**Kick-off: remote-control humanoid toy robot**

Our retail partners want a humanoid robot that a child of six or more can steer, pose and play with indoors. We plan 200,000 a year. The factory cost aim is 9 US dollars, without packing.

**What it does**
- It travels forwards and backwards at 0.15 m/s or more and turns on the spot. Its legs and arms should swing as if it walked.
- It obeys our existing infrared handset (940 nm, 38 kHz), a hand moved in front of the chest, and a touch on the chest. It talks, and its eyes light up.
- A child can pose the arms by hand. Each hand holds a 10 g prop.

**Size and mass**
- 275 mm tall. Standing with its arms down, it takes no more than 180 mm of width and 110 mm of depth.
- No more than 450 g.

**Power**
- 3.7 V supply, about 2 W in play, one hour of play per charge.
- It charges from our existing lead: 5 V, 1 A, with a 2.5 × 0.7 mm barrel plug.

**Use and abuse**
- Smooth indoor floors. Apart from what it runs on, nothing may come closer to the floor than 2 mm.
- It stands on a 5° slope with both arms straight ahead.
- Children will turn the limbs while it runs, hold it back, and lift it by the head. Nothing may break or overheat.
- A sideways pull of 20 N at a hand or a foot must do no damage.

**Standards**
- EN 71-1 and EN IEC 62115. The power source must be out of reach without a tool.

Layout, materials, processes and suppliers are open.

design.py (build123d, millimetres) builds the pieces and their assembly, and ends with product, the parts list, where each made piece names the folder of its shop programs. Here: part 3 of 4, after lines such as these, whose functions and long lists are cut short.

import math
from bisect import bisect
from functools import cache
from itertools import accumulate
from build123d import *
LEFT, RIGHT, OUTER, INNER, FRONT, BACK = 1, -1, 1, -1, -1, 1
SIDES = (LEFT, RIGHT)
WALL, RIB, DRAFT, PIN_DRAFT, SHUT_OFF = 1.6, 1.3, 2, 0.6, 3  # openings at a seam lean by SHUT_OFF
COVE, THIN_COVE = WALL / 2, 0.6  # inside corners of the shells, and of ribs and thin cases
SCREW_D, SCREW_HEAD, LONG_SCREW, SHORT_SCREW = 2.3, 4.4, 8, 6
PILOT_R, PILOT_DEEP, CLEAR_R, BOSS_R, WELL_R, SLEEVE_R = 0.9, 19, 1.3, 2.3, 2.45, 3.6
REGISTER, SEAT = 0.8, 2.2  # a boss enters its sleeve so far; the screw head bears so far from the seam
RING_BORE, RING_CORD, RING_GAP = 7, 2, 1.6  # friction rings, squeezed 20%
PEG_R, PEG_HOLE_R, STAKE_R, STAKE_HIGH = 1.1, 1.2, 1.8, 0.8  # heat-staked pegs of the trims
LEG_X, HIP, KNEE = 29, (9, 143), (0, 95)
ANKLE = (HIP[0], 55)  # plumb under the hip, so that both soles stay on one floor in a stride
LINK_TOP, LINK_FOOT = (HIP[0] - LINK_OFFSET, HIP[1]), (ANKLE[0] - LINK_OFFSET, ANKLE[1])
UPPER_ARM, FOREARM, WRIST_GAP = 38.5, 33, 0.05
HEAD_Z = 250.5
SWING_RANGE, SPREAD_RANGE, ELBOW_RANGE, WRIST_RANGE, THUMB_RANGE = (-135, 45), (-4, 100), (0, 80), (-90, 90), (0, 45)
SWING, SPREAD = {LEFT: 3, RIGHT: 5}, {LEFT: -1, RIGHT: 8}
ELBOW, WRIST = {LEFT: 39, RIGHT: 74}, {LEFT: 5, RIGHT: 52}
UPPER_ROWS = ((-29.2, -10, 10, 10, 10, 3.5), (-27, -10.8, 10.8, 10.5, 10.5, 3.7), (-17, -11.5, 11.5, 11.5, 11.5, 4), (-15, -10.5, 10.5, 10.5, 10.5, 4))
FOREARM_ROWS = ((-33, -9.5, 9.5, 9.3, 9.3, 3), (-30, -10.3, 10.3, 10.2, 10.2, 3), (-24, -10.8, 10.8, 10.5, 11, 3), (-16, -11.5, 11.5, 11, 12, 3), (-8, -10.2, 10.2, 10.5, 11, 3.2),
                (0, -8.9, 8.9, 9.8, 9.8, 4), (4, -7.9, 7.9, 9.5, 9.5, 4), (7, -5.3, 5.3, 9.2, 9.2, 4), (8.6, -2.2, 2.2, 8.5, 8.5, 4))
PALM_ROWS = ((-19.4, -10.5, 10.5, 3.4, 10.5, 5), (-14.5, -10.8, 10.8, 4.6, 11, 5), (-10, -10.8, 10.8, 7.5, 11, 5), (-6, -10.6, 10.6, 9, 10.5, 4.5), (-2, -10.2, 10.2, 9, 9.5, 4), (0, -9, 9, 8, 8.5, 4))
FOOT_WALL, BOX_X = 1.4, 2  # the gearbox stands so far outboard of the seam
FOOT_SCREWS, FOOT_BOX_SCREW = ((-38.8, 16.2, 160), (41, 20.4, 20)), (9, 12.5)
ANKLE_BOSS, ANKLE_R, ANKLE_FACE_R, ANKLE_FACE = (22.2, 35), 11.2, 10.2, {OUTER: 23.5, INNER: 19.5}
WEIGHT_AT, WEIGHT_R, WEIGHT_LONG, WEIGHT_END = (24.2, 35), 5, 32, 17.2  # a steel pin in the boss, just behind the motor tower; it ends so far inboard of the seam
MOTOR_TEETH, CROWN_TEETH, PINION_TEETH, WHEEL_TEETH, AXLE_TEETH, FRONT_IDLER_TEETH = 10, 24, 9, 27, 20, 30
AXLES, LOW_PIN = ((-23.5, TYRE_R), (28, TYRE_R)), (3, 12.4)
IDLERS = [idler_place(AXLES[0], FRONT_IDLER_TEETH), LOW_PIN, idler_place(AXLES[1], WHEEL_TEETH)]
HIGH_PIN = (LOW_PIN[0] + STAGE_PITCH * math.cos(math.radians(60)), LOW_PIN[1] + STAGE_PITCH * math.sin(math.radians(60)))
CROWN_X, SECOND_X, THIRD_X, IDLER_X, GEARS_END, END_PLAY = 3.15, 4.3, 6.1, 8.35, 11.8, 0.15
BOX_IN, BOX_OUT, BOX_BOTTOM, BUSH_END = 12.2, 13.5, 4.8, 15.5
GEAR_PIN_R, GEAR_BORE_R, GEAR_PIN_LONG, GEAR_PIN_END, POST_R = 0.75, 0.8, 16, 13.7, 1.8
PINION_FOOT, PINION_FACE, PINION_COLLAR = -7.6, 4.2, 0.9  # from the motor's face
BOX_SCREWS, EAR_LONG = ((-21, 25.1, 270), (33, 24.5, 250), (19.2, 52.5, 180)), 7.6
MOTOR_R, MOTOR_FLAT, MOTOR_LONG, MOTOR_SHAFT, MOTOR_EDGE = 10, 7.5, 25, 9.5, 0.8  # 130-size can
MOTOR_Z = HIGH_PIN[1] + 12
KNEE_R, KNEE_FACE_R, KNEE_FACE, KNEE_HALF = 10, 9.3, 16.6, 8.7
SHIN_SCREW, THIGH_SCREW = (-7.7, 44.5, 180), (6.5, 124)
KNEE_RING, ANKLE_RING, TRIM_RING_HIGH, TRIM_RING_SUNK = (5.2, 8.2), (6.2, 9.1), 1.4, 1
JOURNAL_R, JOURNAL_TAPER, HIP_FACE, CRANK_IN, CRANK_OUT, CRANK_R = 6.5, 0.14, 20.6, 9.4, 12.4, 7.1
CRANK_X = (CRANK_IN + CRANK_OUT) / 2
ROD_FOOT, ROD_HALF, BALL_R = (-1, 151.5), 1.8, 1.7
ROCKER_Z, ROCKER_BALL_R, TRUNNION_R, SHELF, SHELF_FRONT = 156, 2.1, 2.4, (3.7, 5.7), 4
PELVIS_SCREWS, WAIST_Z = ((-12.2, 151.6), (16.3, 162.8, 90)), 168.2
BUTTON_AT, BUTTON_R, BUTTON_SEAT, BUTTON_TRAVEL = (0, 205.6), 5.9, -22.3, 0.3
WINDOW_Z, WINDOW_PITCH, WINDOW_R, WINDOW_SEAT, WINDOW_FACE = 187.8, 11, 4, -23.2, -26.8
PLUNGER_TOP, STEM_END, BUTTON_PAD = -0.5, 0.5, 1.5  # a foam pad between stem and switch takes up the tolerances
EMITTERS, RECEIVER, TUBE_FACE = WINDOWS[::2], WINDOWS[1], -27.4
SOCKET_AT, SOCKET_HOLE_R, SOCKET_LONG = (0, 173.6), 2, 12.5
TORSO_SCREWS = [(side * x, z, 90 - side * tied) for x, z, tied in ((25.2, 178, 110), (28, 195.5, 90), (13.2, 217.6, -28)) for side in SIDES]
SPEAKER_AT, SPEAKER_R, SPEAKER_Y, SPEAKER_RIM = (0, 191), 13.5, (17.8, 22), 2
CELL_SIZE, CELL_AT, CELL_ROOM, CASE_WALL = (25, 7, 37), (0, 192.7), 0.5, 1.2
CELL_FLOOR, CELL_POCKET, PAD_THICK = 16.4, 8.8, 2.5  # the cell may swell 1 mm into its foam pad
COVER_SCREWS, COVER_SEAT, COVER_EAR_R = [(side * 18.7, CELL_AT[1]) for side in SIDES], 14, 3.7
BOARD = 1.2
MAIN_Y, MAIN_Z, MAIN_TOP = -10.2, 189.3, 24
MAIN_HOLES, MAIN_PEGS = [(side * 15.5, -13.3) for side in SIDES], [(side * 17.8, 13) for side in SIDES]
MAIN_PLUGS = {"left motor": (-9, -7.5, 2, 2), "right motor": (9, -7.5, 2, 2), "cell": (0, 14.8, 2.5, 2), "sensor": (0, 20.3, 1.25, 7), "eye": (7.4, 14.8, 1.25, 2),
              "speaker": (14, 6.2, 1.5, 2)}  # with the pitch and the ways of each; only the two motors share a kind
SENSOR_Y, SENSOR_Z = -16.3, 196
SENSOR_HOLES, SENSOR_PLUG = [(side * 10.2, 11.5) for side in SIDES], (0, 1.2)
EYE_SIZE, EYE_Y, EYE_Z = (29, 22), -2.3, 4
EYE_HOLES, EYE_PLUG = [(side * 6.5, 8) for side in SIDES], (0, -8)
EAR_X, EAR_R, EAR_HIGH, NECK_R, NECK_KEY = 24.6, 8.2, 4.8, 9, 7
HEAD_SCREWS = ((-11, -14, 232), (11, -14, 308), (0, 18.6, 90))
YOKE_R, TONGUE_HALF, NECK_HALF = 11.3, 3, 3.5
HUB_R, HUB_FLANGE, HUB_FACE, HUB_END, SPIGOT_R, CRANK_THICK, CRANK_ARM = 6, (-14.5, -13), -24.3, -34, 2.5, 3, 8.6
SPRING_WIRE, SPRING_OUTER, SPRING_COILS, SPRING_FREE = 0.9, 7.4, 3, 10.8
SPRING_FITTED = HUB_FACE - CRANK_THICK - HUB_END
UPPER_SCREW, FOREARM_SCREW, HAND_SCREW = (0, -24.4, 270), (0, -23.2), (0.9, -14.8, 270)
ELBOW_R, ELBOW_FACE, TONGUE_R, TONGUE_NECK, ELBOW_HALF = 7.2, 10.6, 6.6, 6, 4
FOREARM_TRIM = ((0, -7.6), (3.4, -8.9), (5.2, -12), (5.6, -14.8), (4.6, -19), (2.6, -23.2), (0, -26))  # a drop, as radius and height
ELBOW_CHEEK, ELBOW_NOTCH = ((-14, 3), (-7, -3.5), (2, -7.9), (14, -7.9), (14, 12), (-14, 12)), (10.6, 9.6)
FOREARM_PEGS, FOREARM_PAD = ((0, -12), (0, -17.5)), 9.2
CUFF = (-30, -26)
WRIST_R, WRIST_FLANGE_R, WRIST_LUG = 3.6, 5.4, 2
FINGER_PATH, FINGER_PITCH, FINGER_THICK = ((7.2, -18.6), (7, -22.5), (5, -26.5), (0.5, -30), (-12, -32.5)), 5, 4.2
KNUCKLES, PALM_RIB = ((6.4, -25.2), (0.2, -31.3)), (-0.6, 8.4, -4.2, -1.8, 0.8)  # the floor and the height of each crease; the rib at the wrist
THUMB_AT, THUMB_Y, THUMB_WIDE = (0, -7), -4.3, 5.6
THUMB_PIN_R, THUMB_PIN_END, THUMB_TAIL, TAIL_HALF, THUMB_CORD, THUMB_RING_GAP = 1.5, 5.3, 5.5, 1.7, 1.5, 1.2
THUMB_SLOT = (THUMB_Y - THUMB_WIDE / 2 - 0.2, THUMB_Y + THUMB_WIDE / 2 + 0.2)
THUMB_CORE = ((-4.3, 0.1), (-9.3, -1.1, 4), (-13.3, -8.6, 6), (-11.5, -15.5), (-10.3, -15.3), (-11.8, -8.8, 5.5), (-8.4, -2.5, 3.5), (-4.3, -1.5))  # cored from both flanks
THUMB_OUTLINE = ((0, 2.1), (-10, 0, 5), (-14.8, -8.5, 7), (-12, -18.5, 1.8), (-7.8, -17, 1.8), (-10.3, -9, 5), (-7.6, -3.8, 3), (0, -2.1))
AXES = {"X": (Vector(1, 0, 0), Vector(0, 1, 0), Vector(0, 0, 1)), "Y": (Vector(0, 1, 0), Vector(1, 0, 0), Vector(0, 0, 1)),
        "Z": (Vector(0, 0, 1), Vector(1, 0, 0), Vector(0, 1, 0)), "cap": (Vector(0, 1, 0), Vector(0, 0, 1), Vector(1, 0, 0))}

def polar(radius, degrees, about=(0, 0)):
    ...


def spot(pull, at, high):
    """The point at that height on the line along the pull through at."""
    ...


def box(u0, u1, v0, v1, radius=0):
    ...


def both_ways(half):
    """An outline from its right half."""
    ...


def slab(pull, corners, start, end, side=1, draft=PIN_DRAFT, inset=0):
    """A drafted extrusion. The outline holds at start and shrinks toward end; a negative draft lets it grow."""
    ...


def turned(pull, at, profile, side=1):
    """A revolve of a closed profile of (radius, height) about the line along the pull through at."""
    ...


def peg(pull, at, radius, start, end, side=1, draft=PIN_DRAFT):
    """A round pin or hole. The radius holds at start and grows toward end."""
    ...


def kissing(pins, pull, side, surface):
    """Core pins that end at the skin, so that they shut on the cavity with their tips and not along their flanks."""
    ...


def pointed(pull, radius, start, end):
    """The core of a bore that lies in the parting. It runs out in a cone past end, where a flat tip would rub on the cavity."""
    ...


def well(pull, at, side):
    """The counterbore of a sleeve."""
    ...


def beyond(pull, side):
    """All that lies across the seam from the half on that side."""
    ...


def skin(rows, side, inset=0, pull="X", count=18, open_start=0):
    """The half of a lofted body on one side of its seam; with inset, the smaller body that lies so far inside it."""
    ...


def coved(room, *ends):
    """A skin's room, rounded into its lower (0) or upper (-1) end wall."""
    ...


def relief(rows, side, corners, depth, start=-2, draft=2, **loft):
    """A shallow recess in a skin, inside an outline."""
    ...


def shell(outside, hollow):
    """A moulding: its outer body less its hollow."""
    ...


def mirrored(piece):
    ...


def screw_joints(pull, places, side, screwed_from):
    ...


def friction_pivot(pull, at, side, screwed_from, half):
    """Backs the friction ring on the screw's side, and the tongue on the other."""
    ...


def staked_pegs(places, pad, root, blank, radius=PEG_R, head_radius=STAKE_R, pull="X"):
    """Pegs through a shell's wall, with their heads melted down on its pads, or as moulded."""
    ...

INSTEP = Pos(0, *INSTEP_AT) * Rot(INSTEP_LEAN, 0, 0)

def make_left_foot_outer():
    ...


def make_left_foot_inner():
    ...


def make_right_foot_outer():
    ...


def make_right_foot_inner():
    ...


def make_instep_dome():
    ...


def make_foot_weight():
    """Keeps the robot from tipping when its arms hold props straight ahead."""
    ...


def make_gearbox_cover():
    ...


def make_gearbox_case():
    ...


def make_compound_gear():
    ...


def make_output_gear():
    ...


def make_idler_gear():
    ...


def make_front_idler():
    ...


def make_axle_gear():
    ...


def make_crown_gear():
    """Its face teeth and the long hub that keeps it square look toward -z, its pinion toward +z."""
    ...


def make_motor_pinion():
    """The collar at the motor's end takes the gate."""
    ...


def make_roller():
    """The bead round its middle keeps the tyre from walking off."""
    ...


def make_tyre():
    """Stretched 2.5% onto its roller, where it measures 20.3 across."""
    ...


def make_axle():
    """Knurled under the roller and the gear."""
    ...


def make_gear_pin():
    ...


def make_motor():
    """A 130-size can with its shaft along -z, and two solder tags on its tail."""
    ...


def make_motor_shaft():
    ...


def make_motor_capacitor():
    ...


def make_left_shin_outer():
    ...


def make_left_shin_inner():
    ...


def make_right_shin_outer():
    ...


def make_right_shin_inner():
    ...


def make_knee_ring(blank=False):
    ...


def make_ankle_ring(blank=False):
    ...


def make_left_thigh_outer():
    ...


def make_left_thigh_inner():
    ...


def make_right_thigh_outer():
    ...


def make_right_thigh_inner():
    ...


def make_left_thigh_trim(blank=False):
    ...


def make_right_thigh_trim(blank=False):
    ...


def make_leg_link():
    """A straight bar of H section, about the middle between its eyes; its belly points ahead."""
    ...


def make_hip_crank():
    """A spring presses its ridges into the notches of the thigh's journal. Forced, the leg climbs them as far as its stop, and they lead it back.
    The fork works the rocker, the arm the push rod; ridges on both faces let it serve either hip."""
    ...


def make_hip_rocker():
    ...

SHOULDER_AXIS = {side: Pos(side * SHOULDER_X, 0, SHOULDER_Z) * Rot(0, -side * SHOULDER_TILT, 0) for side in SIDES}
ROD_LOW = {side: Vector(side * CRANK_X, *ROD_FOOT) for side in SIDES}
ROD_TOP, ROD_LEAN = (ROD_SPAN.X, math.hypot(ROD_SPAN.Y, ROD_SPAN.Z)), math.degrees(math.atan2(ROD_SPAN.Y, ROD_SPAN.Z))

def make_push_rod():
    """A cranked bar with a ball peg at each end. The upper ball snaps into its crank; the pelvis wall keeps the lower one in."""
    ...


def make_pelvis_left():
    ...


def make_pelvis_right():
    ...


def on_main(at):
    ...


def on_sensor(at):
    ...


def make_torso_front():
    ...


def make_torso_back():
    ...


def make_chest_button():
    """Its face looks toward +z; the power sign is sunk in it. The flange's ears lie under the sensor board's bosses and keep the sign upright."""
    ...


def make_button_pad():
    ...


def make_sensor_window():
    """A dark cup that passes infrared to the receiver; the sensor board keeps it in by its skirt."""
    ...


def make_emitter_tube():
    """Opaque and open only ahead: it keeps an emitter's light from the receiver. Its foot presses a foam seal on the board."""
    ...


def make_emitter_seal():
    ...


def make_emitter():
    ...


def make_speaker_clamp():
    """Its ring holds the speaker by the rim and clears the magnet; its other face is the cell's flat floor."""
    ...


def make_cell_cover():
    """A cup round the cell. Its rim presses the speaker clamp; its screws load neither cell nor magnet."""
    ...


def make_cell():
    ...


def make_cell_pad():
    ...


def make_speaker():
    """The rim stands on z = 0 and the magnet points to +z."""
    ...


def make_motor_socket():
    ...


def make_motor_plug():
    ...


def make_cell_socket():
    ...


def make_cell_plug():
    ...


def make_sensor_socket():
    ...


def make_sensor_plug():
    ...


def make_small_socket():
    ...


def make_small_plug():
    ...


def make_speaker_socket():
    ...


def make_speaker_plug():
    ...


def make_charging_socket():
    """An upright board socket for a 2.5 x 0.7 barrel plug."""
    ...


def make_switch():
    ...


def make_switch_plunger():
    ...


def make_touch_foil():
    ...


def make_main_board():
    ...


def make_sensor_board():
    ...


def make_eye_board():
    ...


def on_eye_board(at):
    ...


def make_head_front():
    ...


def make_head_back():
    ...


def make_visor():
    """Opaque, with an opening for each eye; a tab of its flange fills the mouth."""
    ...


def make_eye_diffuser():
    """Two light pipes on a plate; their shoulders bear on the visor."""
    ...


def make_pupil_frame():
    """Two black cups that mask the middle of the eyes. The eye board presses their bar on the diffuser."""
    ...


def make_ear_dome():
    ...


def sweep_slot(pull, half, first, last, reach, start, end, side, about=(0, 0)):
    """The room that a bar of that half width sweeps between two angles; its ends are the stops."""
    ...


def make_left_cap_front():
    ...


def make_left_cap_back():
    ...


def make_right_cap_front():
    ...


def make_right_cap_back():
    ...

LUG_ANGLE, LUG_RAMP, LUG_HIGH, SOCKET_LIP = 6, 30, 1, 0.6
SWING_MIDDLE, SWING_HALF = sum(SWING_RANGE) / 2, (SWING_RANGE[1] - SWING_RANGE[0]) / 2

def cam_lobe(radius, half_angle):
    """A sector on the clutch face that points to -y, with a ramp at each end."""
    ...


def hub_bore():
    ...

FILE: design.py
def make_shoulder_hub():
    # Keyed in the cap by its square flange. Its lobe ends the arm's swing, and rides over the crank's ramp when the arm is forced
    inner, outer = HUB_FLANGE
    with BuildPart() as part:
        add(Rot(45, 0, 0) * slab("X", box(-7.05, 7.05, -7.05, 7.05, 1.5), inner, outer, draft=0))
        add(turned("X", (0, 0), [(0, inner), (HUB_R, inner), (HUB_R - 0.09, HUB_FACE), (SPIGOT_R, HUB_FACE), (SPIGOT_R - 0.09, HUB_END), (0, HUB_END)]))
        add(cam_lobe(4.1, LUG_ANGLE) - peg("X", (0, 0), 5, HUB_FACE - 2, HUB_FACE - LUG_HIGH + 0.15, draft=0))
        add([hub_bore(), peg("X", (0, 0), PILOT_R - 0.1, HUB_FACE + 2, HUB_END - 1)], mode=Mode.SUBTRACT)
    return part.part


def make_shoulder_crank():
    # The driving plate of the shoulder's slip clutch
    with BuildPart() as part:
        with BuildSketch(Plane.YZ.offset(HUB_FACE - CRANK_THICK)):
            Circle(HUB_R + 1.6)  # behind the torso's inner bearing, it keeps the arm in
            SlotCenterPoint((CRANK_ARM / 2, 0), (CRANK_ARM, 0), 7)
            Circle(SPIGOT_R + 0.08, mode=Mode.SUBTRACT)
        extrude(amount=CRANK_THICK)
        socket = ((0, 0), (BALL_R + 0.25, 0), (BALL_R - 0.12, SOCKET_LIP), (BALL_R + 0.12, 1.1), (BALL_R + 0.12, CRANK_THICK), (0, CRANK_THICK))  # its lip keeps the rod's ball in
        add(turned("X", (CRANK_ARM, 0), [(radius, HUB_FACE - CRANK_THICK + x) for radius, x in socket]), mode=Mode.SUBTRACT)
        mouth = [(CRANK_ARM + y, way * half) for way in SIDES for y, half in ((0.3, BALL_R - 0.12), (1.5, BALL_R - 0.12), (4, BALL_R + 0.9))[::way]]  # the ball snaps in from behind
        add(slab("X", mouth, HUB_FACE - CRANK_THICK - 1, HUB_FACE + 1, draft=0), mode=Mode.SUBTRACT)
        add(cam_lobe(4.3, SWING_HALF + LUG_ANGLE), mode=Mode.SUBTRACT)
    return part.part


def make_clutch_spring():
    with BuildPart() as part:
        Cylinder(SPRING_OUTER / 2, SPRING_FITTED, align=(Align.CENTER, Align.CENTER, Align.MIN))
        Hole(SPRING_OUTER / 2 - SPRING_WIRE)
    return part.part


YOKE_FOOT, YOKE_FOOT_HIGH, YOKE_FOOT_HALF = UPPER_ROWS[-1][0] - WALL - 0.15, 3, 8.4


def yoke_bore():
    """Runs on the cap's boss in front and on its sleeve behind."""
    return turned("Y", (0, 0), [(0, -4), (BOSS_R + 0.15, -4), (BOSS_R + 0.17, -0.2), (SLEEVE_R + 0.15, -0.2), (SLEEVE_R + 0.2, 4), (0, 4)])


def make_shoulder_yoke():
    """The disc that shows in the cap's slot, cored from behind. Its solid neck and long foot pass a pull at the hand on to the upper arm."""
    with BuildPart() as part:
        add(peg("Y", (0, 0), YOKE_R - 0.1, TONGUE_HALF, -TONGUE_HALF, FRONT, 1))
        add(slab("Y", both_ways([(NECK_HALF, YOKE_FOOT - 1), (NECK_HALF, -8)]), -TONGUE_HALF, TONGUE_HALF, FRONT, 0.5))
        add([slab("Y", box(-6, 6, YOKE_FOOT - YOKE_FOOT_HIGH, YOKE_FOOT), way * TONGUE_HALF, YOKE_FOOT_HALF, way, 0.5) for way in (FRONT, BACK)])
        add(yoke_bore(), mode=Mode.SUBTRACT)
        add(turned("Y", (0, 0), [(5.9, -1.2), (YOKE_R - 1.9, -1.2), (YOKE_R - 1.8, 4), (5.8, 4)]), mode=Mode.SUBTRACT)
    return part.part


def make_friction_ring():
    with BuildPart() as part:
        Torus((RING_BORE + RING_CORD) / 2, RING_CORD / 2)
    return part.part


# ---------------------------------------------------------------- arm

ELBOW_AT = (0, -UPPER_ARM)


@cache
def upper_arm_outside(side):
    root = UPPER_ROWS[0][0]
    with BuildPart() as part:
        add(skin(UPPER_ROWS, side, count=10))
        add(peg("X", ELBOW_AT, *ELBOW_NOTCH, 14, side), mode=Mode.SUBTRACT)
        add(peg("X", ELBOW_AT, TONGUE_R, ELBOW_HALF, -1, side))
        add(slab("X", box(-TONGUE_NECK, TONGUE_NECK, -UPPER_ARM, root + 0.8), ELBOW_HALF, -1, side, -0.5))
        add(slab("Y", [(side * x, root + z) for x, z in ((ELBOW_HALF - 0.5, -0.9), (ELBOW_HALF + 1, 0.6), (ELBOW_HALF - 0.5, 0.6))], 0.1 - TONGUE_NECK, TONGUE_NECK - 0.1, draft=0))  # blends the tongue's root
        if side == INNER:
            add(well("X", UPPER_SCREW, side), mode=Mode.SUBTRACT)
    return part.part


@cache
def upper_arm_hollow(side):
    # The inside of the upper arm
    with BuildPart() as part:
        add(beyond("X", side))
        add(skin(UPPER_ROWS, side, WALL, count=10))
        add(slab("X", box(-TONGUE_HALF - 0.09, TONGUE_HALF + 0.09, YOKE_FOOT - 0.7, YOKE_FOOT + 5), NECK_HALF + 0.1, -2, side, -SHUT_OFF))
        add(slab("X", box(-1.1, 1.1, UPPER_SCREW[1] + (2.6 if side == INNER else 1.35), YOKE_FOOT - YOKE_FOOT_HIGH - 0.15), 0, 14, side, -0.5), mode=Mode.SUBTRACT)  # carries the yoke's foot
        add([slab("X", box(y - 0.6, y + 0.6, -30, YOKE_FOOT - YOKE_FOOT_HIGH - 0.15), 0, 14, side, -0.5)
             for y in (0.4 - TONGUE_NECK, TONGUE_NECK - 0.4)], mode=Mode.SUBTRACT)  # lead the loads of tongue and yoke into the shell
        add(screw_joints("X", [UPPER_SCREW], side, INNER), mode=Mode.SUBTRACT)
        add(peg("X", ELBOW_AT, (SLEEVE_R if side == INNER else BOSS_R) + 0.15, ELBOW_HALF + 1, -1, side, 0.5))
    return part.part


def make_upper_arm_outer():
    return shell(upper_arm_outside(OUTER), upper_arm_hollow(OUTER))


def make_upper_arm_inner():
    return shell(upper_arm_outside(INNER), upper_arm_hollow(INNER))

@cache
def forearm_outside(side):
    with BuildPart() as part:
        add(skin(FOREARM_ROWS, side, count=16))
        add([relief(FOREARM_ROWS, side, box(-15, 15, z - 0.35, z + 0.35), 0.4, draft=1, count=16) for z in CUFF], mode=Mode.SUBTRACT)
        add(relief(FOREARM_ROWS, side, ELBOW_CHEEK, 0.4, ELBOW_HALF + 1.5, count=16), mode=Mode.SUBTRACT)
        add(turned("X", (0, 0), [(0, 5), (ELBOW_R + 0.2, 5), (ELBOW_R, ELBOW_FACE - 0.5), (ELBOW_R - 0.6, ELBOW_FACE), (0, ELBOW_FACE)], side))
        if side == INNER:
            add([well("X", at, side) for at in ((0, 0), FOREARM_SCREW)], mode=Mode.SUBTRACT)
    return part.part


WRIST_FLANGE = (WALL + RING_GAP + WRIST_GAP, WALL + RING_GAP + WRIST_GAP + 1.5)


@cache
def forearm_hollow(side):
    # The inside of the forearm
    with BuildPart() as part:
        add(beyond("X", side))
        add(skin(FOREARM_ROWS, side, WALL, count=16))
        add(sweep_slot("X", TONGUE_NECK, 90 + ELBOW_RANGE[0], 90 + ELBOW_RANGE[1], 15, -2, ELBOW_HALF + 0.3, side))
        if side == INNER:  # the wrist's stops
            add(slab("X", box(-12, 12, WRIST_FLANGE[0] - FOREARM + 0.2, WRIST_FLANGE[1] - FOREARM), WRIST_LUG, 14, side, -PIN_DRAFT), mode=Mode.SUBTRACT)
        add(turned("Z", (0, 0), [(0, -FOREARM - 3), (WRIST_R + 0.12, -FOREARM - 0.4), (WRIST_R + 0.12, WALL - FOREARM + 0.6), (WRIST_FLANGE_R + 0.4, WALL - FOREARM + 0.6),
                                 (WRIST_FLANGE_R + 0.4, WRIST_FLANGE[1] - FOREARM + 0.5), (0, WRIST_FLANGE[1] - FOREARM + 0.5)]))
        add(screw_joints("X", [(0, 0), FOREARM_SCREW], side, INNER), mode=Mode.SUBTRACT)
        add(friction_pivot("X", (0, 0), side, INNER, ELBOW_HALF), mode=Mode.SUBTRACT)
        if side == OUTER:
            add([peg("X", at, 2.2, FOREARM_PAD, 14, side) for at in FOREARM_PEGS], mode=Mode.SUBTRACT)
            add(kissing([peg("X", at, PEG_HOLE_R, 7, 13, side, 0) for at in FOREARM_PEGS], "X", side, skin(FOREARM_ROWS, side, count=16)))
    return part.part


@cache
def make_left_forearm_outer():
    return shell(forearm_outside(OUTER), forearm_hollow(OUTER))


@cache
def make_left_forearm_inner():
    return shell(forearm_outside(INNER), forearm_hollow(INNER))


def make_right_forearm_outer():
    return mirrored(make_left_forearm_outer())


def make_right_forearm_inner():
    return mirrored(make_left_forearm_inner())


def forearm_drop():
    points = [Vector(FOREARM_PAD - radius, 0, z) for radius, z in FOREARM_TRIM]
    return Solid.revolve(Face(Wire([Edge.make_spline(points), Edge.make_line(points[-1], points[0])])), 360, Axis(points[0], (0, 0, 1)))


def forearm_seat():
    return Pos(0.06, 0, 0) * skin(FOREARM_ROWS, OUTER, count=16)


def make_forearm_trim(blank=False):
    with BuildPart() as part:
        add(forearm_drop())
        add([forearm_seat(), beyond("X", OUTER)], mode=Mode.SUBTRACT)
        add(staked_pegs(FOREARM_PEGS, FOREARM_PAD, 13, blank))
    return part.part


# ---------------------------------------------------------------- hand

def thumb_room():
    """A notch in the palm for the open thumb."""
    return slab("X", box(-12, THUMB_SLOT[1] - 0.05, -2.8, 1), 3.9, 13, INNER, -SHUT_OFF)


@cache
def hand_outside(side):
    low, top = WRIST_FLANGE
    with BuildPart() as part:
        add(skin(PALM_ROWS, side, count=12))
        wrist = turned("Z", (0, 0), [(0, -1), (WRIST_R, -1), (WRIST_R, low - 0.05), (WRIST_FLANGE_R, low + 0.05), (WRIST_FLANGE_R, top - 0.1), (0, top + 0.2)])
        add(wrist - Pos(-0.6 * side, 0, 0) * beyond("X", side))
        if side == OUTER:
            add(slab("X", box(-9.9, 9.9, PALM_ROWS[0][0] - 0.05, -18), -0.5, 7, side, -PIN_DRAFT))  # drafted for the core inside the fingers
            add(slab("X", box(-WRIST_LUG, WRIST_LUG, low + 0.15, top - 0.2), 4, WRIST_FLANGE_R + 2, side, 0))
        else:
            add(thumb_room(), mode=Mode.SUBTRACT)
            add(slab("X", box(*PALM_RIB), 5, 12, side, 2) & Pos(-0.7, 0, 0) * skin(PALM_ROWS, side, count=12))
            add(well("X", HAND_SCREW, side), mode=Mode.SUBTRACT)
    return part.part


@cache
def hand_hollow(side):
    # The inside of the hand
    (_, z), (near, far) = THUMB_AT, THUMB_SLOT
    stop, rib = THUMB_TAIL * math.sin(math.radians(THUMB_RANGE[1] / 2)) + TAIL_HALF, far + THUMB_RING_GAP
    bearings = [slab("X", box(y0, y1, z - low, z + 7), 0, 14, side, -PIN_DRAFT) for y0, y1, low in ((rib, rib + RIB, 2.8 if side == INNER else 4.2), (-12, near - 0.03, 4.2))]  # the thumb's
    stops = [slab("X", box(-12, rib + 0.5, *sorted((z + way * stop, z + way * (stop + deep)))), 4, 14, side, -PIN_DRAFT) for way, deep in ((1, 3), (-1, 2.2))]
    with BuildPart() as part:
        if side == OUTER:
            add(coved(skin(PALM_ROWS, side, WALL, count=12), 0, -1))
            add(bearings + stops, mode=Mode.SUBTRACT)
            fillet(part.edges(Select.NEW).filter_by(lambda edge: edge.center().X > 0.5), THIN_COVE)
        else:
            add(skin(PALM_ROWS, side, WALL, count=12))
            add(kissing([slab("X", box(near - 0.2, far - 0.05, z - 4.1, z + 5.5), -2, 13, side)], "X", side, skin(PALM_ROWS, side, count=12)))  # opening for the thumb
            add([*bearings, thumb_room()], mode=Mode.SUBTRACT)
        add(beyond("X", side))
        add(pointed("Z", WRIST_R - 1.5, -2.5, WRIST_FLANGE[1] + 0.3) - bearings[0])
        add(screw_joints("X", [HAND_SCREW], side, INNER), mode=Mode.SUBTRACT)
        add(peg("Y", THUMB_AT, THUMB_PIN_R + 0.06, THUMB_Y - THUMB_PIN_END - 0.1, rib + 2, draft=0))
    return part.part


def finger_section(k):
    """Four joined fingers, round on the back and fluted inside to an even wall, cut square to their path at its k-th point."""
    path = [Vector(x, 0, z) for x, z in FINGER_PATH]
    way = sum(((b - a).normalized() for a, b in zip(path[max(k - 1, 0):], path[max(k - 1, 0) + 1:k + 2])), Vector())
    half, edge = FINGER_THICK / 2 * (1 - 0.05 * k), [FINGER_PITCH * (j - 2) for j in range(5)]
    edges = []
    for s, valley, crest in ((1, half - 0.9, half), (-1, -1.1, -0.3)):
        edges += [Edge.make_three_point_arc((s * a, valley), (s * (a + b) / 2, crest), (s * b, valley)) for a, b in zip(edge, edge[1:])]
        edges.append(Edge.make_three_point_arc((s * edge[-1], half - 0.9), (s * (edge[-1] + 0.35), 0), (s * edge[-1], -1.1)))
    return Plane(path[k], x_dir=(0, 1, 0), z_dir=way) * Wire(edges)


@cache
def fingers():
    with BuildPart() as part:
        add(Solid.make_loft([finger_section(k) for k in range(len(FINGER_PATH))], ruled=True))
        add([slab("X", box(-12, 12, z - 0.45, z + 0.45), x, x + 6, draft=-5) for x, z in KNUCKLES], mode=Mode.SUBTRACT)
    return part.part


@cache
def make_left_hand_back():
    with BuildPart() as part:
        add(shell(hand_outside(OUTER), hand_hollow(OUTER)))
        add(fingers())
    return part.part


@cache
def make_left_hand_palm():
    return shell(hand_outside(INNER), hand_hollow(INNER))


def make_right_hand_back():
    return mirrored(make_left_hand_back())


def make_right_hand_palm():
    return mirrored(make_left_hand_palm())


def make_thumb():
    """Drawn shut, about its pivot."""
    tail = polar(THUMB_TAIL, THUMB_RANGE[1] / 2)
    with BuildPart() as part:
        add([slab("Y", THUMB_OUTLINE, 0, THUMB_WIDE / 2, way, 2) for way in SIDES])
        with BuildSketch(Plane.XZ):
            SlotCenterPoint((tail[0] / 2, tail[1] / 2), tail, 2 * TAIL_HALF)
        extrude(amount=THUMB_WIDE / 2 - 0.4, both=True)
        add(peg("Y", (0, 0), THUMB_PIN_R + THUMB_CORD, *(y - THUMB_Y for y in THUMB_SLOT), draft=0))
        add(peg("Y", (0, 0), THUMB_PIN_R, -THUMB_PIN_END, THUMB_PIN_END, draft=0))
        add([slab("Y", THUMB_CORE, THUMB_WIDE / 2 + 0.1, WALL / 2, way, 1) for way in SIDES], mode=Mode.SUBTRACT)
    return part.part


def make_thumb_ring():
    with BuildPart() as part:
        Torus(THUMB_PIN_R + THUMB_CORD / 2, THUMB_CORD / 2)
    return part.part


# ---------------------------------------------------------------- screws

def screw(length, head):
    """A pan-head tapping screw with a cross recess; a wider head is a captive flange."""
    r, pan = SCREW_D / 2, SCREW_HEAD / 2
    flange = [(head / 2, 0), (head / 2, 0.5), (pan, 0.5)] if head > SCREW_HEAD else [(pan, 0)]
    with BuildPart() as part:
        add(turned("Z", (0, 0), [(0, -length), (0.25, -length), (r, 1.84 - length), (r, 0), *flange, (pan, 1.1), (1.45, 1.9), (0, 1.9)]))
        with Locations((0, 0, 1.9)):
            Box(2.4, 0.55, 2, mode=Mode.SUBTRACT)
            Box(0.55, 2.4, 2, mode=Mode.SUBTRACT)
    return part.part


def make_long_screw():
    return screw(LONG_SCREW, SCREW_HEAD)


def make_short_screw():
    return screw(SHORT_SCREW, SCREW_HEAD)


def make_flanged_screw():
    return screw(SHORT_SCREW, 8)


# ---------------------------------------------------------------- where the pieces stand

def facing(pull, at, high, side):
    """A place on a line along the pull, with z toward that side."""
    return Location(Plane(spot(pull, at, side * high), x_dir=AXES[pull][1], z_dir=AXES[pull][0] * side))


def hand_of(side):
    return "left" if side == LEFT else "right"


def meshing(at, count, driver, driver_count, driver_turn):
    """The turn of a gear that puts a gap on its driver's tooth."""
    toward = math.degrees(math.atan2(at[1] - driver[1], at[0] - driver[0]))
    return toward + 180 - (driver_turn - toward) * driver_count / count + 180 / count


CROWN_TURN = 90
SECOND_TURN = meshing(LOW_PIN, WHEEL_TEETH, HIGH_PIN, PINION_TEETH, CROWN_TURN)
THIRD_TURN = meshing(HIGH_PIN, WHEEL_TEETH, LOW_PIN, PINION_TEETH, SECOND_TURN)
MIDDLE_TURN = meshing(LOW_PIN, WHEEL_TEETH, HIGH_PIN, PINION_TEETH, THIRD_TURN)
IDLER_TEETH = (FRONT_IDLER_TEETH, WHEEL_TEETH, WHEEL_TEETH)
IDLER_TURNS = [MIDDLE_TURN if at == LOW_PIN else meshing(at, count, LOW_PIN, WHEEL_TEETH, MIDDLE_TURN) for at, count in zip(IDLERS, IDLER_TEETH)]
AXLE_TURNS = [meshing(at, AXLE_TEETH, IDLERS[k], IDLER_TEETH[k], IDLER_TURNS[k]) for at, k in zip(AXLES, (0, 2))]

LEG = {side: Pos(side * LEG_X, 0, 0) for side in SIDES}
BOX = {side: Pos(side * (LEG_X + BOX_X), 0, 0) for side in SIDES}
MOTOR = {side: BOX[side] * Pos(0, HIGH_PIN[0], MOTOR_Z) for side in SIDES}
CAP = {side: SHOULDER_AXIS[side] * Rot(SWING[side], 0, 0) for side in SIDES}
UPPER = {side: CAP[side] * Rot(0, -side * SPREAD[side], 0) for side in SIDES}
FORE = {side: UPPER[side] * Pos(0, *ELBOW_AT) * Rot(-ELBOW[side], 0, 0) for side in SIDES}
HAND = {side: FORE[side] * Pos(0, 0, -FOREARM - WRIST_GAP) * Rot(0, 0, side * WRIST[side]) for side in SIDES}
HEAD = Pos(0, 0, HEAD_Z)
SPUN, FLIPPED = {LEFT: Pos(), RIGHT: Rot(0, 0, 180)}, {LEFT: Pos(), RIGHT: Rot(0, 180, 0)}  # how a shared piece serves the right side
MAIN = Location(Plane((0, MAIN_Y, MAIN_Z), x_dir=(-1, 0, 0), z_dir=(0, 1, 0)))
PLUG = {name: MAIN * Pos(*at[:2], BOARD) for name, at in MAIN_PLUGS.items()}
SENSOR, EYE = facing("Y", (0, SENSOR_Z), -SENSOR_Y, FRONT), HEAD * facing("Y", (0, EYE_Z), -EYE_Y, FRONT)
SWITCH = facing("Y", BUTTON_AT, BOARD - SENSOR_Y, FRONT)


def in_box(side, at, x, turn=0):
    return BOX[side] * facing("X", at, x, 1) * Rot(0, 0, turn)


if __name__ == "__main__":
    long_screw, short_screw, flanged_screw, ring = make_long_screw(), make_short_screw(), make_flanged_screw(), make_friction_ring()
    gearbox_case, gearbox_cover, gear_pin, compound_gear, idler_gear = make_gearbox_case(), make_gearbox_cover(), make_gear_pin(), make_compound_gear(), make_idler_gear()
    crown_gear, axle_gear, roller, tyre, axle = make_crown_gear(), make_axle_gear(), make_roller(), make_tyre(), make_axle()
    upper_arm_outer, upper_arm_inner, forearm_trim, instep_dome, ear_dome = make_upper_arm_outer(), make_upper_arm_inner(), make_forearm_trim(), make_instep_dome(), make_ear_dome()
    leg_link, clutch_spring = make_leg_link(), make_clutch_spring()
    assembly = Compound(children=[
        Pos() * make_torso_front(),  # Torso front-1
        Pos() * make_torso_back(),  # Torso back-1
        *[facing("Y", at, SEAT, BACK) * long_screw for at in TORSO_SCREWS],  # Torso screw
        facing("Y", BUTTON_AT, -BUTTON_SEAT, FRONT) * make_chest_button(),  # Chest button-1
        facing("Y", BUTTON_AT, (PLUNGER_TOP + STEM_END) / 2 - BUTTON_SEAT, FRONT) * make_button_pad(),  # Button pad-1
        facing("Y", RECEIVER, -WINDOW_SEAT, FRONT) * make_sensor_window(),  # Sensor window-1
        *[facing("Y", at, -WINDOW_SEAT, FRONT) * make_emitter_tube() for at in EMITTERS],  # Emitter tube
        *[facing("Y", at, BOARD - SENSOR_Y, FRONT) * make_emitter_seal() for at in EMITTERS],  # Emitter seal
        *[facing("Y", at, BOARD - SENSOR_Y, FRONT) * make_emitter() for at in EMITTERS],  # Infrared emitter
        SENSOR * make_sensor_board(),  # Sensor board-1
        SWITCH * make_switch(),  # Power switch-1
        SWITCH * make_switch_plunger(),  # Switch plunger-1
        *[facing("Y", on_sensor(at), SENSOR_Y, BACK) * short_screw for at in SENSOR_HOLES],  # Sensor board screw
        MAIN * make_main_board(),  # Main board-1
        facing("Y", SOCKET_AT, -MAIN_Y, FRONT) * make_charging_socket(),  # Charging socket-1
        *[PLUG[f"{hand_of(side)} motor"] * make_motor_socket() for side in SIDES],  # Motor socket
        *[PLUG[f"{hand_of(side)} motor"] * make_motor_plug() for side in SIDES],  # Motor plug
        PLUG["cell"] * make_cell_socket(),  # Cell socket-1
        PLUG["cell"] * make_cell_plug(),  # Cell plug-1
        PLUG["sensor"] * make_sensor_socket(),  # Sensor socket-1
        PLUG["sensor"] * make_sensor_plug(),  # Sensor plug-1
        PLUG["eye"] * make_small_socket(),  # Small socket-1
        PLUG["eye"] * make_small_plug(),  # Small plug-1
        PLUG["speaker"] * make_speaker_socket(),  # Speaker socket-1
        PLUG["speaker"] * make_speaker_plug(),  # Speaker plug-1
        *[facing("Y", on_main(at), MAIN_Y + BOARD, BACK) * short_screw for at in MAIN_HOLES],  # Main board screw
        Pos() * make_touch_foil(),  # Touch foil-1
        facing("Y", SPEAKER_AT, -SPEAKER_Y[1], FRONT) * make_speaker(),  # Speaker-1
        Pos() * make_speaker_clamp(),  # Speaker clamp-1
        Pos(0, CELL_FLOOR - CELL_SIZE[1] / 2, CELL_AT[1]) * make_cell(),  # Cell-1
        facing("Y", CELL_AT, CELL_FLOOR - (CELL_POCKET + CELL_SIZE[1] + PAD_THICK) / 2, BACK) * make_cell_pad(),  # Cell pad-1
        Pos() * make_cell_cover(),  # Cell cover-1
        *[facing("Y", at, WALL - COVER_SEAT, FRONT) * short_screw for at in COVER_SCREWS],  # Cover screw
        HEAD * make_head_front(),  # Head front-1
        HEAD * make_head_back(),  # Head back-1
        HEAD * make_visor(),  # Visor-1
        HEAD * make_eye_diffuser(),  # Eye diffuser-1
        HEAD * make_pupil_frame(),  # Pupil frame-1
        EYE * make_eye_board(),  # Eye board-1
        *[HEAD * facing("Y", on_eye_board(at), EYE_Y, BACK) * short_screw for at in EYE_HOLES],  # Eye board screw
        *[HEAD * facing("X", (0, 0), EAR_X + 0.05, side) * ear_dome for side in SIDES],  # Ear dome
        *[HEAD * facing("Y", at, SEAT, BACK) * long_screw for at in HEAD_SCREWS],  # Head screw
        Pos() * make_pelvis_left(),  # Pelvis left-1
        Pos() * make_pelvis_right(),  # Pelvis right-1
        *[facing("X", at, SEAT, LEFT) * long_screw for at in PELVIS_SCREWS],  # Pelvis screw
        Pos(0, HIP[0], ROCKER_Z) * make_hip_rocker(),  # Hip rocker-1
        *[Pos(side * CRANK_X, *HIP) * make_hip_crank() for side in SIDES],  # Hip crank
        *[facing("X", HIP, CRANK_IN - SPRING_FITTED, side) * clutch_spring for side in SIDES],  # Hip spring
        *[facing("X", HIP, SPRING_FITTED - CRANK_IN, -side) * flanged_screw for side in SIDES],  # Hip crank screw
        *[Pos(ROD_LOW[side]) * Rot(-ROD_LEAN, 0, 0) * SPUN[side] * make_push_rod() for side in SIDES],  # Push rod
        LEG[LEFT] * make_left_thigh_outer(),  # Left thigh outer-1
        LEG[LEFT] * make_left_thigh_inner(),  # Left thigh inner-1
        LEG[LEFT] * make_left_thigh_trim(),  # Left thigh trim-1
        LEG[LEFT] * make_left_shin_outer(),  # Left shin outer-1
        LEG[LEFT] * make_left_shin_inner(),  # Left shin inner-1
        LEG[LEFT] * make_left_foot_outer(),  # Left foot outer-1
        LEG[LEFT] * make_left_foot_inner(),  # Left foot inner-1
        LEG[RIGHT] * make_right_thigh_outer(),  # Right thigh outer-1
        LEG[RIGHT] * make_right_thigh_inner(),  # Right thigh inner-1
        LEG[RIGHT] * make_right_thigh_trim(),  # Right thigh trim-1
        LEG[RIGHT] * make_right_shin_outer(),  # Right shin outer-1
        LEG[RIGHT] * make_right_shin_inner(),  # Right shin inner-1
        LEG[RIGHT] * make_right_foot_outer(),  # Right foot outer-1
        LEG[RIGHT] * make_right_foot_inner(),  # Right foot inner-1
        *[BOX[side] * Pos(0, LINK_TOP[0], (HIP[1] + ANKLE[1]) / 2) * leg_link for side in SIDES],  # Leg link
        *[LEG[side] * facing("X", KNEE, KNEE_FACE - TRIM_RING_SUNK, side) * make_knee_ring() for side in SIDES],  # Knee ring
        *[LEG[side] * facing("X", ANKLE_BOSS, ANKLE_FACE[OUTER] - TRIM_RING_SUNK, side) * make_ankle_ring() for side in SIDES],  # Ankle ring
        *[LEG[side] * INSTEP * instep_dome for side in SIDES],  # Instep dome
        *[LEG[side] * facing("X", WEIGHT_AT, -WEIGHT_END, side) * make_foot_weight() for side in SIDES],  # Foot weight
        *[LEG[side] * facing("X", THIGH_SCREW, SEAT, -side) * long_screw for side in SIDES],  # Thigh screw
        *[LEG[side] * facing("X", at, SEAT, -side) * long_screw for side in SIDES for at in (KNEE, SHIN_SCREW)],  # Shin screw
        *[LEG[side] * facing("X", at, SEAT, -side) * long_screw for side in SIDES for at in FOOT_SCREWS],  # Foot screw
        *[BOX[side] * facing("X", FOOT_BOX_SCREW, BUSH_END + 2.8, -side) * short_screw for side in SIDES],  # Foot side screw
        *[BOX[side] * gearbox_case for side in SIDES],  # Gearbox case
        *[BOX[side] * gearbox_cover for side in SIDES],  # Gearbox cover
        *[BOX[side] * facing("X", at, SEAT, RIGHT) * long_screw for side in SIDES for at in BOX_SCREWS],  # Gearbox screw
        *[MOTOR[side] * make_motor() for side in SIDES],  # Motor
        *[MOTOR[side] * make_motor_shaft() for side in SIDES],  # Motor shaft
        *[MOTOR[side] * Pos(0, 0, MOTOR_LONG + 3.2) * make_motor_capacitor() for side in SIDES],  # Motor capacitor
        *[MOTOR[side] * Pos(0, 0, PINION_FOOT) * make_motor_pinion() for side in SIDES],  # Motor pinion
        *[in_box(side, at, GEAR_PIN_END - GEAR_PIN_LONG) * gear_pin for side in SIDES for at in (LOW_PIN, HIGH_PIN)],  # Gear pin
        *[in_box(side, HIGH_PIN, CROWN_X, CROWN_TURN) * crown_gear for side in SIDES],  # Crown gear
        *[in_box(side, LOW_PIN, SECOND_X, SECOND_TURN) * compound_gear for side in SIDES],  # Compound gear
        *[in_box(side, HIGH_PIN, THIRD_X, THIRD_TURN) * make_output_gear() for side in SIDES],  # Output gear
        *[in_box(side, IDLERS[0], IDLER_X, IDLER_TURNS[0]) * make_front_idler() for side in SIDES],  # Front idler
        *[in_box(side, at, IDLER_X, turn) * idler_gear for side in SIDES for at, turn in zip(IDLERS[1:], IDLER_TURNS[1:])],  # Idler gear
        *[in_box(side, at, IDLER_X - 0.2, turn) * axle_gear for side in SIDES for at, turn in zip(AXLES, AXLE_TURNS)],  # Axle gear
        *[in_box(side, at, 0) * axle for side in SIDES for at in AXLES],  # Axle
        *[in_box(side, at, 0) * roller for side in SIDES for at in AXLES],  # Roller
        *[in_box(side, at, 0) * tyre for side in SIDES for at in AXLES],  # Tyre
        *[SHOULDER_AXIS[side] * FLIPPED[side] * make_shoulder_crank() for side in SIDES],  # Shoulder crank
        *[CAP[side] * Rot(-SWING_MIDDLE, 0, 0) * FLIPPED[side] * make_shoulder_hub() for side in SIDES],  # Shoulder hub
        *[CAP[side] * facing("X", (0, 0), HUB_END, side) * clutch_spring for side in SIDES],  # Clutch spring
        *[CAP[side] * facing("X", (0, 0), -HUB_END, -side) * flanged_screw for side in SIDES],  # Clutch screw
        CAP[LEFT] * make_left_cap_front(),  # Left shoulder cap front-1
        CAP[LEFT] * make_left_cap_back(),  # Left shoulder cap back-1
        CAP[RIGHT] * make_right_cap_front(),  # Right shoulder cap front-1
        CAP[RIGHT] * make_right_cap_back(),  # Right shoulder cap back-1
        *[CAP[side] * facing("Y", (0, 0), SEAT, BACK) * long_screw for side in SIDES],  # Cap screw
        *[CAP[side] * facing("Y", (0, 0), TONGUE_HALF + RING_GAP / 2, BACK) * ring for side in SIDES],  # Shoulder friction ring
        *[UPPER[side] * make_shoulder_yoke() for side in SIDES],  # Shoulder yoke
        *[UPPER[side] * SPUN[side] * upper_arm_outer for side in SIDES],  # Upper arm outer
        *[UPPER[side] * SPUN[side] * upper_arm_inner for side in SIDES],  # Upper arm inner
        *[UPPER[side] * facing("X", UPPER_SCREW, SEAT, -side) * long_screw for side in SIDES],  # Upper arm screw
        FORE[LEFT] * make_left_forearm_outer(),  # Left forearm outer-1
        FORE[LEFT] * make_left_forearm_inner(),  # Left forearm inner-1
        FORE[RIGHT] * make_right_forearm_outer(),  # Right forearm outer-1
        FORE[RIGHT] * make_right_forearm_inner(),  # Right forearm inner-1
        *[FORE[side] * SPUN[side] * forearm_trim for side in SIDES],  # Forearm trim
        *[FORE[side] * facing("X", at, SEAT, -side) * long_screw for side in SIDES for at in ((0, 0), FOREARM_SCREW)],  # Forearm screw
        *[FORE[side] * facing("X", (0, 0), ELBOW_HALF + RING_GAP / 2, -side) * ring for side in SIDES],  # Elbow friction ring
        *[FORE[side] * Pos(0, 0, WALL + RING_GAP / 2 - FOREARM) * ring for side in SIDES],  # Wrist friction ring
        HAND[LEFT] * make_left_hand_back(),  # Left hand back-1
        HAND[LEFT] * make_left_hand_palm(),  # Left hand palm-1
        HAND[RIGHT] * make_right_hand_back(),  # Right hand back-1
        HAND[RIGHT] * make_right_hand_palm(),  # Right hand palm-1
        *[HAND[side] * facing("X", HAND_SCREW, SEAT, -side) * long_screw for side in SIDES],  # Hand screw
        *[HAND[side] * Pos(0, THUMB_Y, THUMB_AT[1]) * SPUN[side] * make_thumb() for side in SIDES],  # Thumb
        *[HAND[side] * facing("Y", THUMB_AT, THUMB_SLOT[1] + THUMB_RING_GAP / 2, BACK) * make_thumb_ring() for side in SIDES],  # Thumb friction ring
    ])


    # ---------------------------------------------------------------- product

    WHITE, BLUE, SILVER, DARK = "#f4f4f2 plastic", "#3b8fd6 paint", "#c4c6c8 paint", "#0c0c0e plastic"
    ACETAL, X, Y, Z = "acetal (POM)", [1, 0, 0], [0, 1, 0], [0, 0, 1]
    MOTOR_NAME = "brushed DC motor, 130 size, 3.7 V, 0.46 W at 8000 rpm, 10000 rpm free, stall 2.6 mN m at 1.2 A, knurled 2 mm shaft"
    BALL_DRIFT = (ROCKER_Z - HIP[1]) / CRANK_X  # a rocker's ball draws inward so much faster than it climbs in its fork
    SWITCH_NAME = "tactile push switch 6 x 6 x 4.3, 12 V 50 mA, with its return dome"

    def made(names, material, finish, **more):
        return {name: {"folder": name.lower().replace(" ", "_"), "material": material, "finish": finish, **more} for name in names}

    def bought(names, what, **more):
        return {name: {"bought": what, **more} for name in names}

    def handed(*names):
        return [f"{hand} {name}" for hand in ("Left", "Right") for name in names]

    def point(frame, *at):
        return [round(c, 3) for c in (frame * Pos(*at)).position]

    def way(frame, *along):
        return [round(c, 4) for c in (frame * Pos(*along)).position - frame.position]

    def own(side, *names):
        """The copies of handed pieces."""
        return [f"{hand_of(side).capitalize()} {name}-1" for name in names]

    def copies(side, *names, each=1):
        """The copies of shared pieces; the left side has the lower numbers."""
        return [f"{name}-{k + 1 + each * (side == RIGHT)}" for name in names for k in range(each)]

    def put(names, along=None, travel=40, **more):
        return {"put": [names] if isinstance(names, str) else names, **({"from": along, "travel": travel} if along else {}), **more}
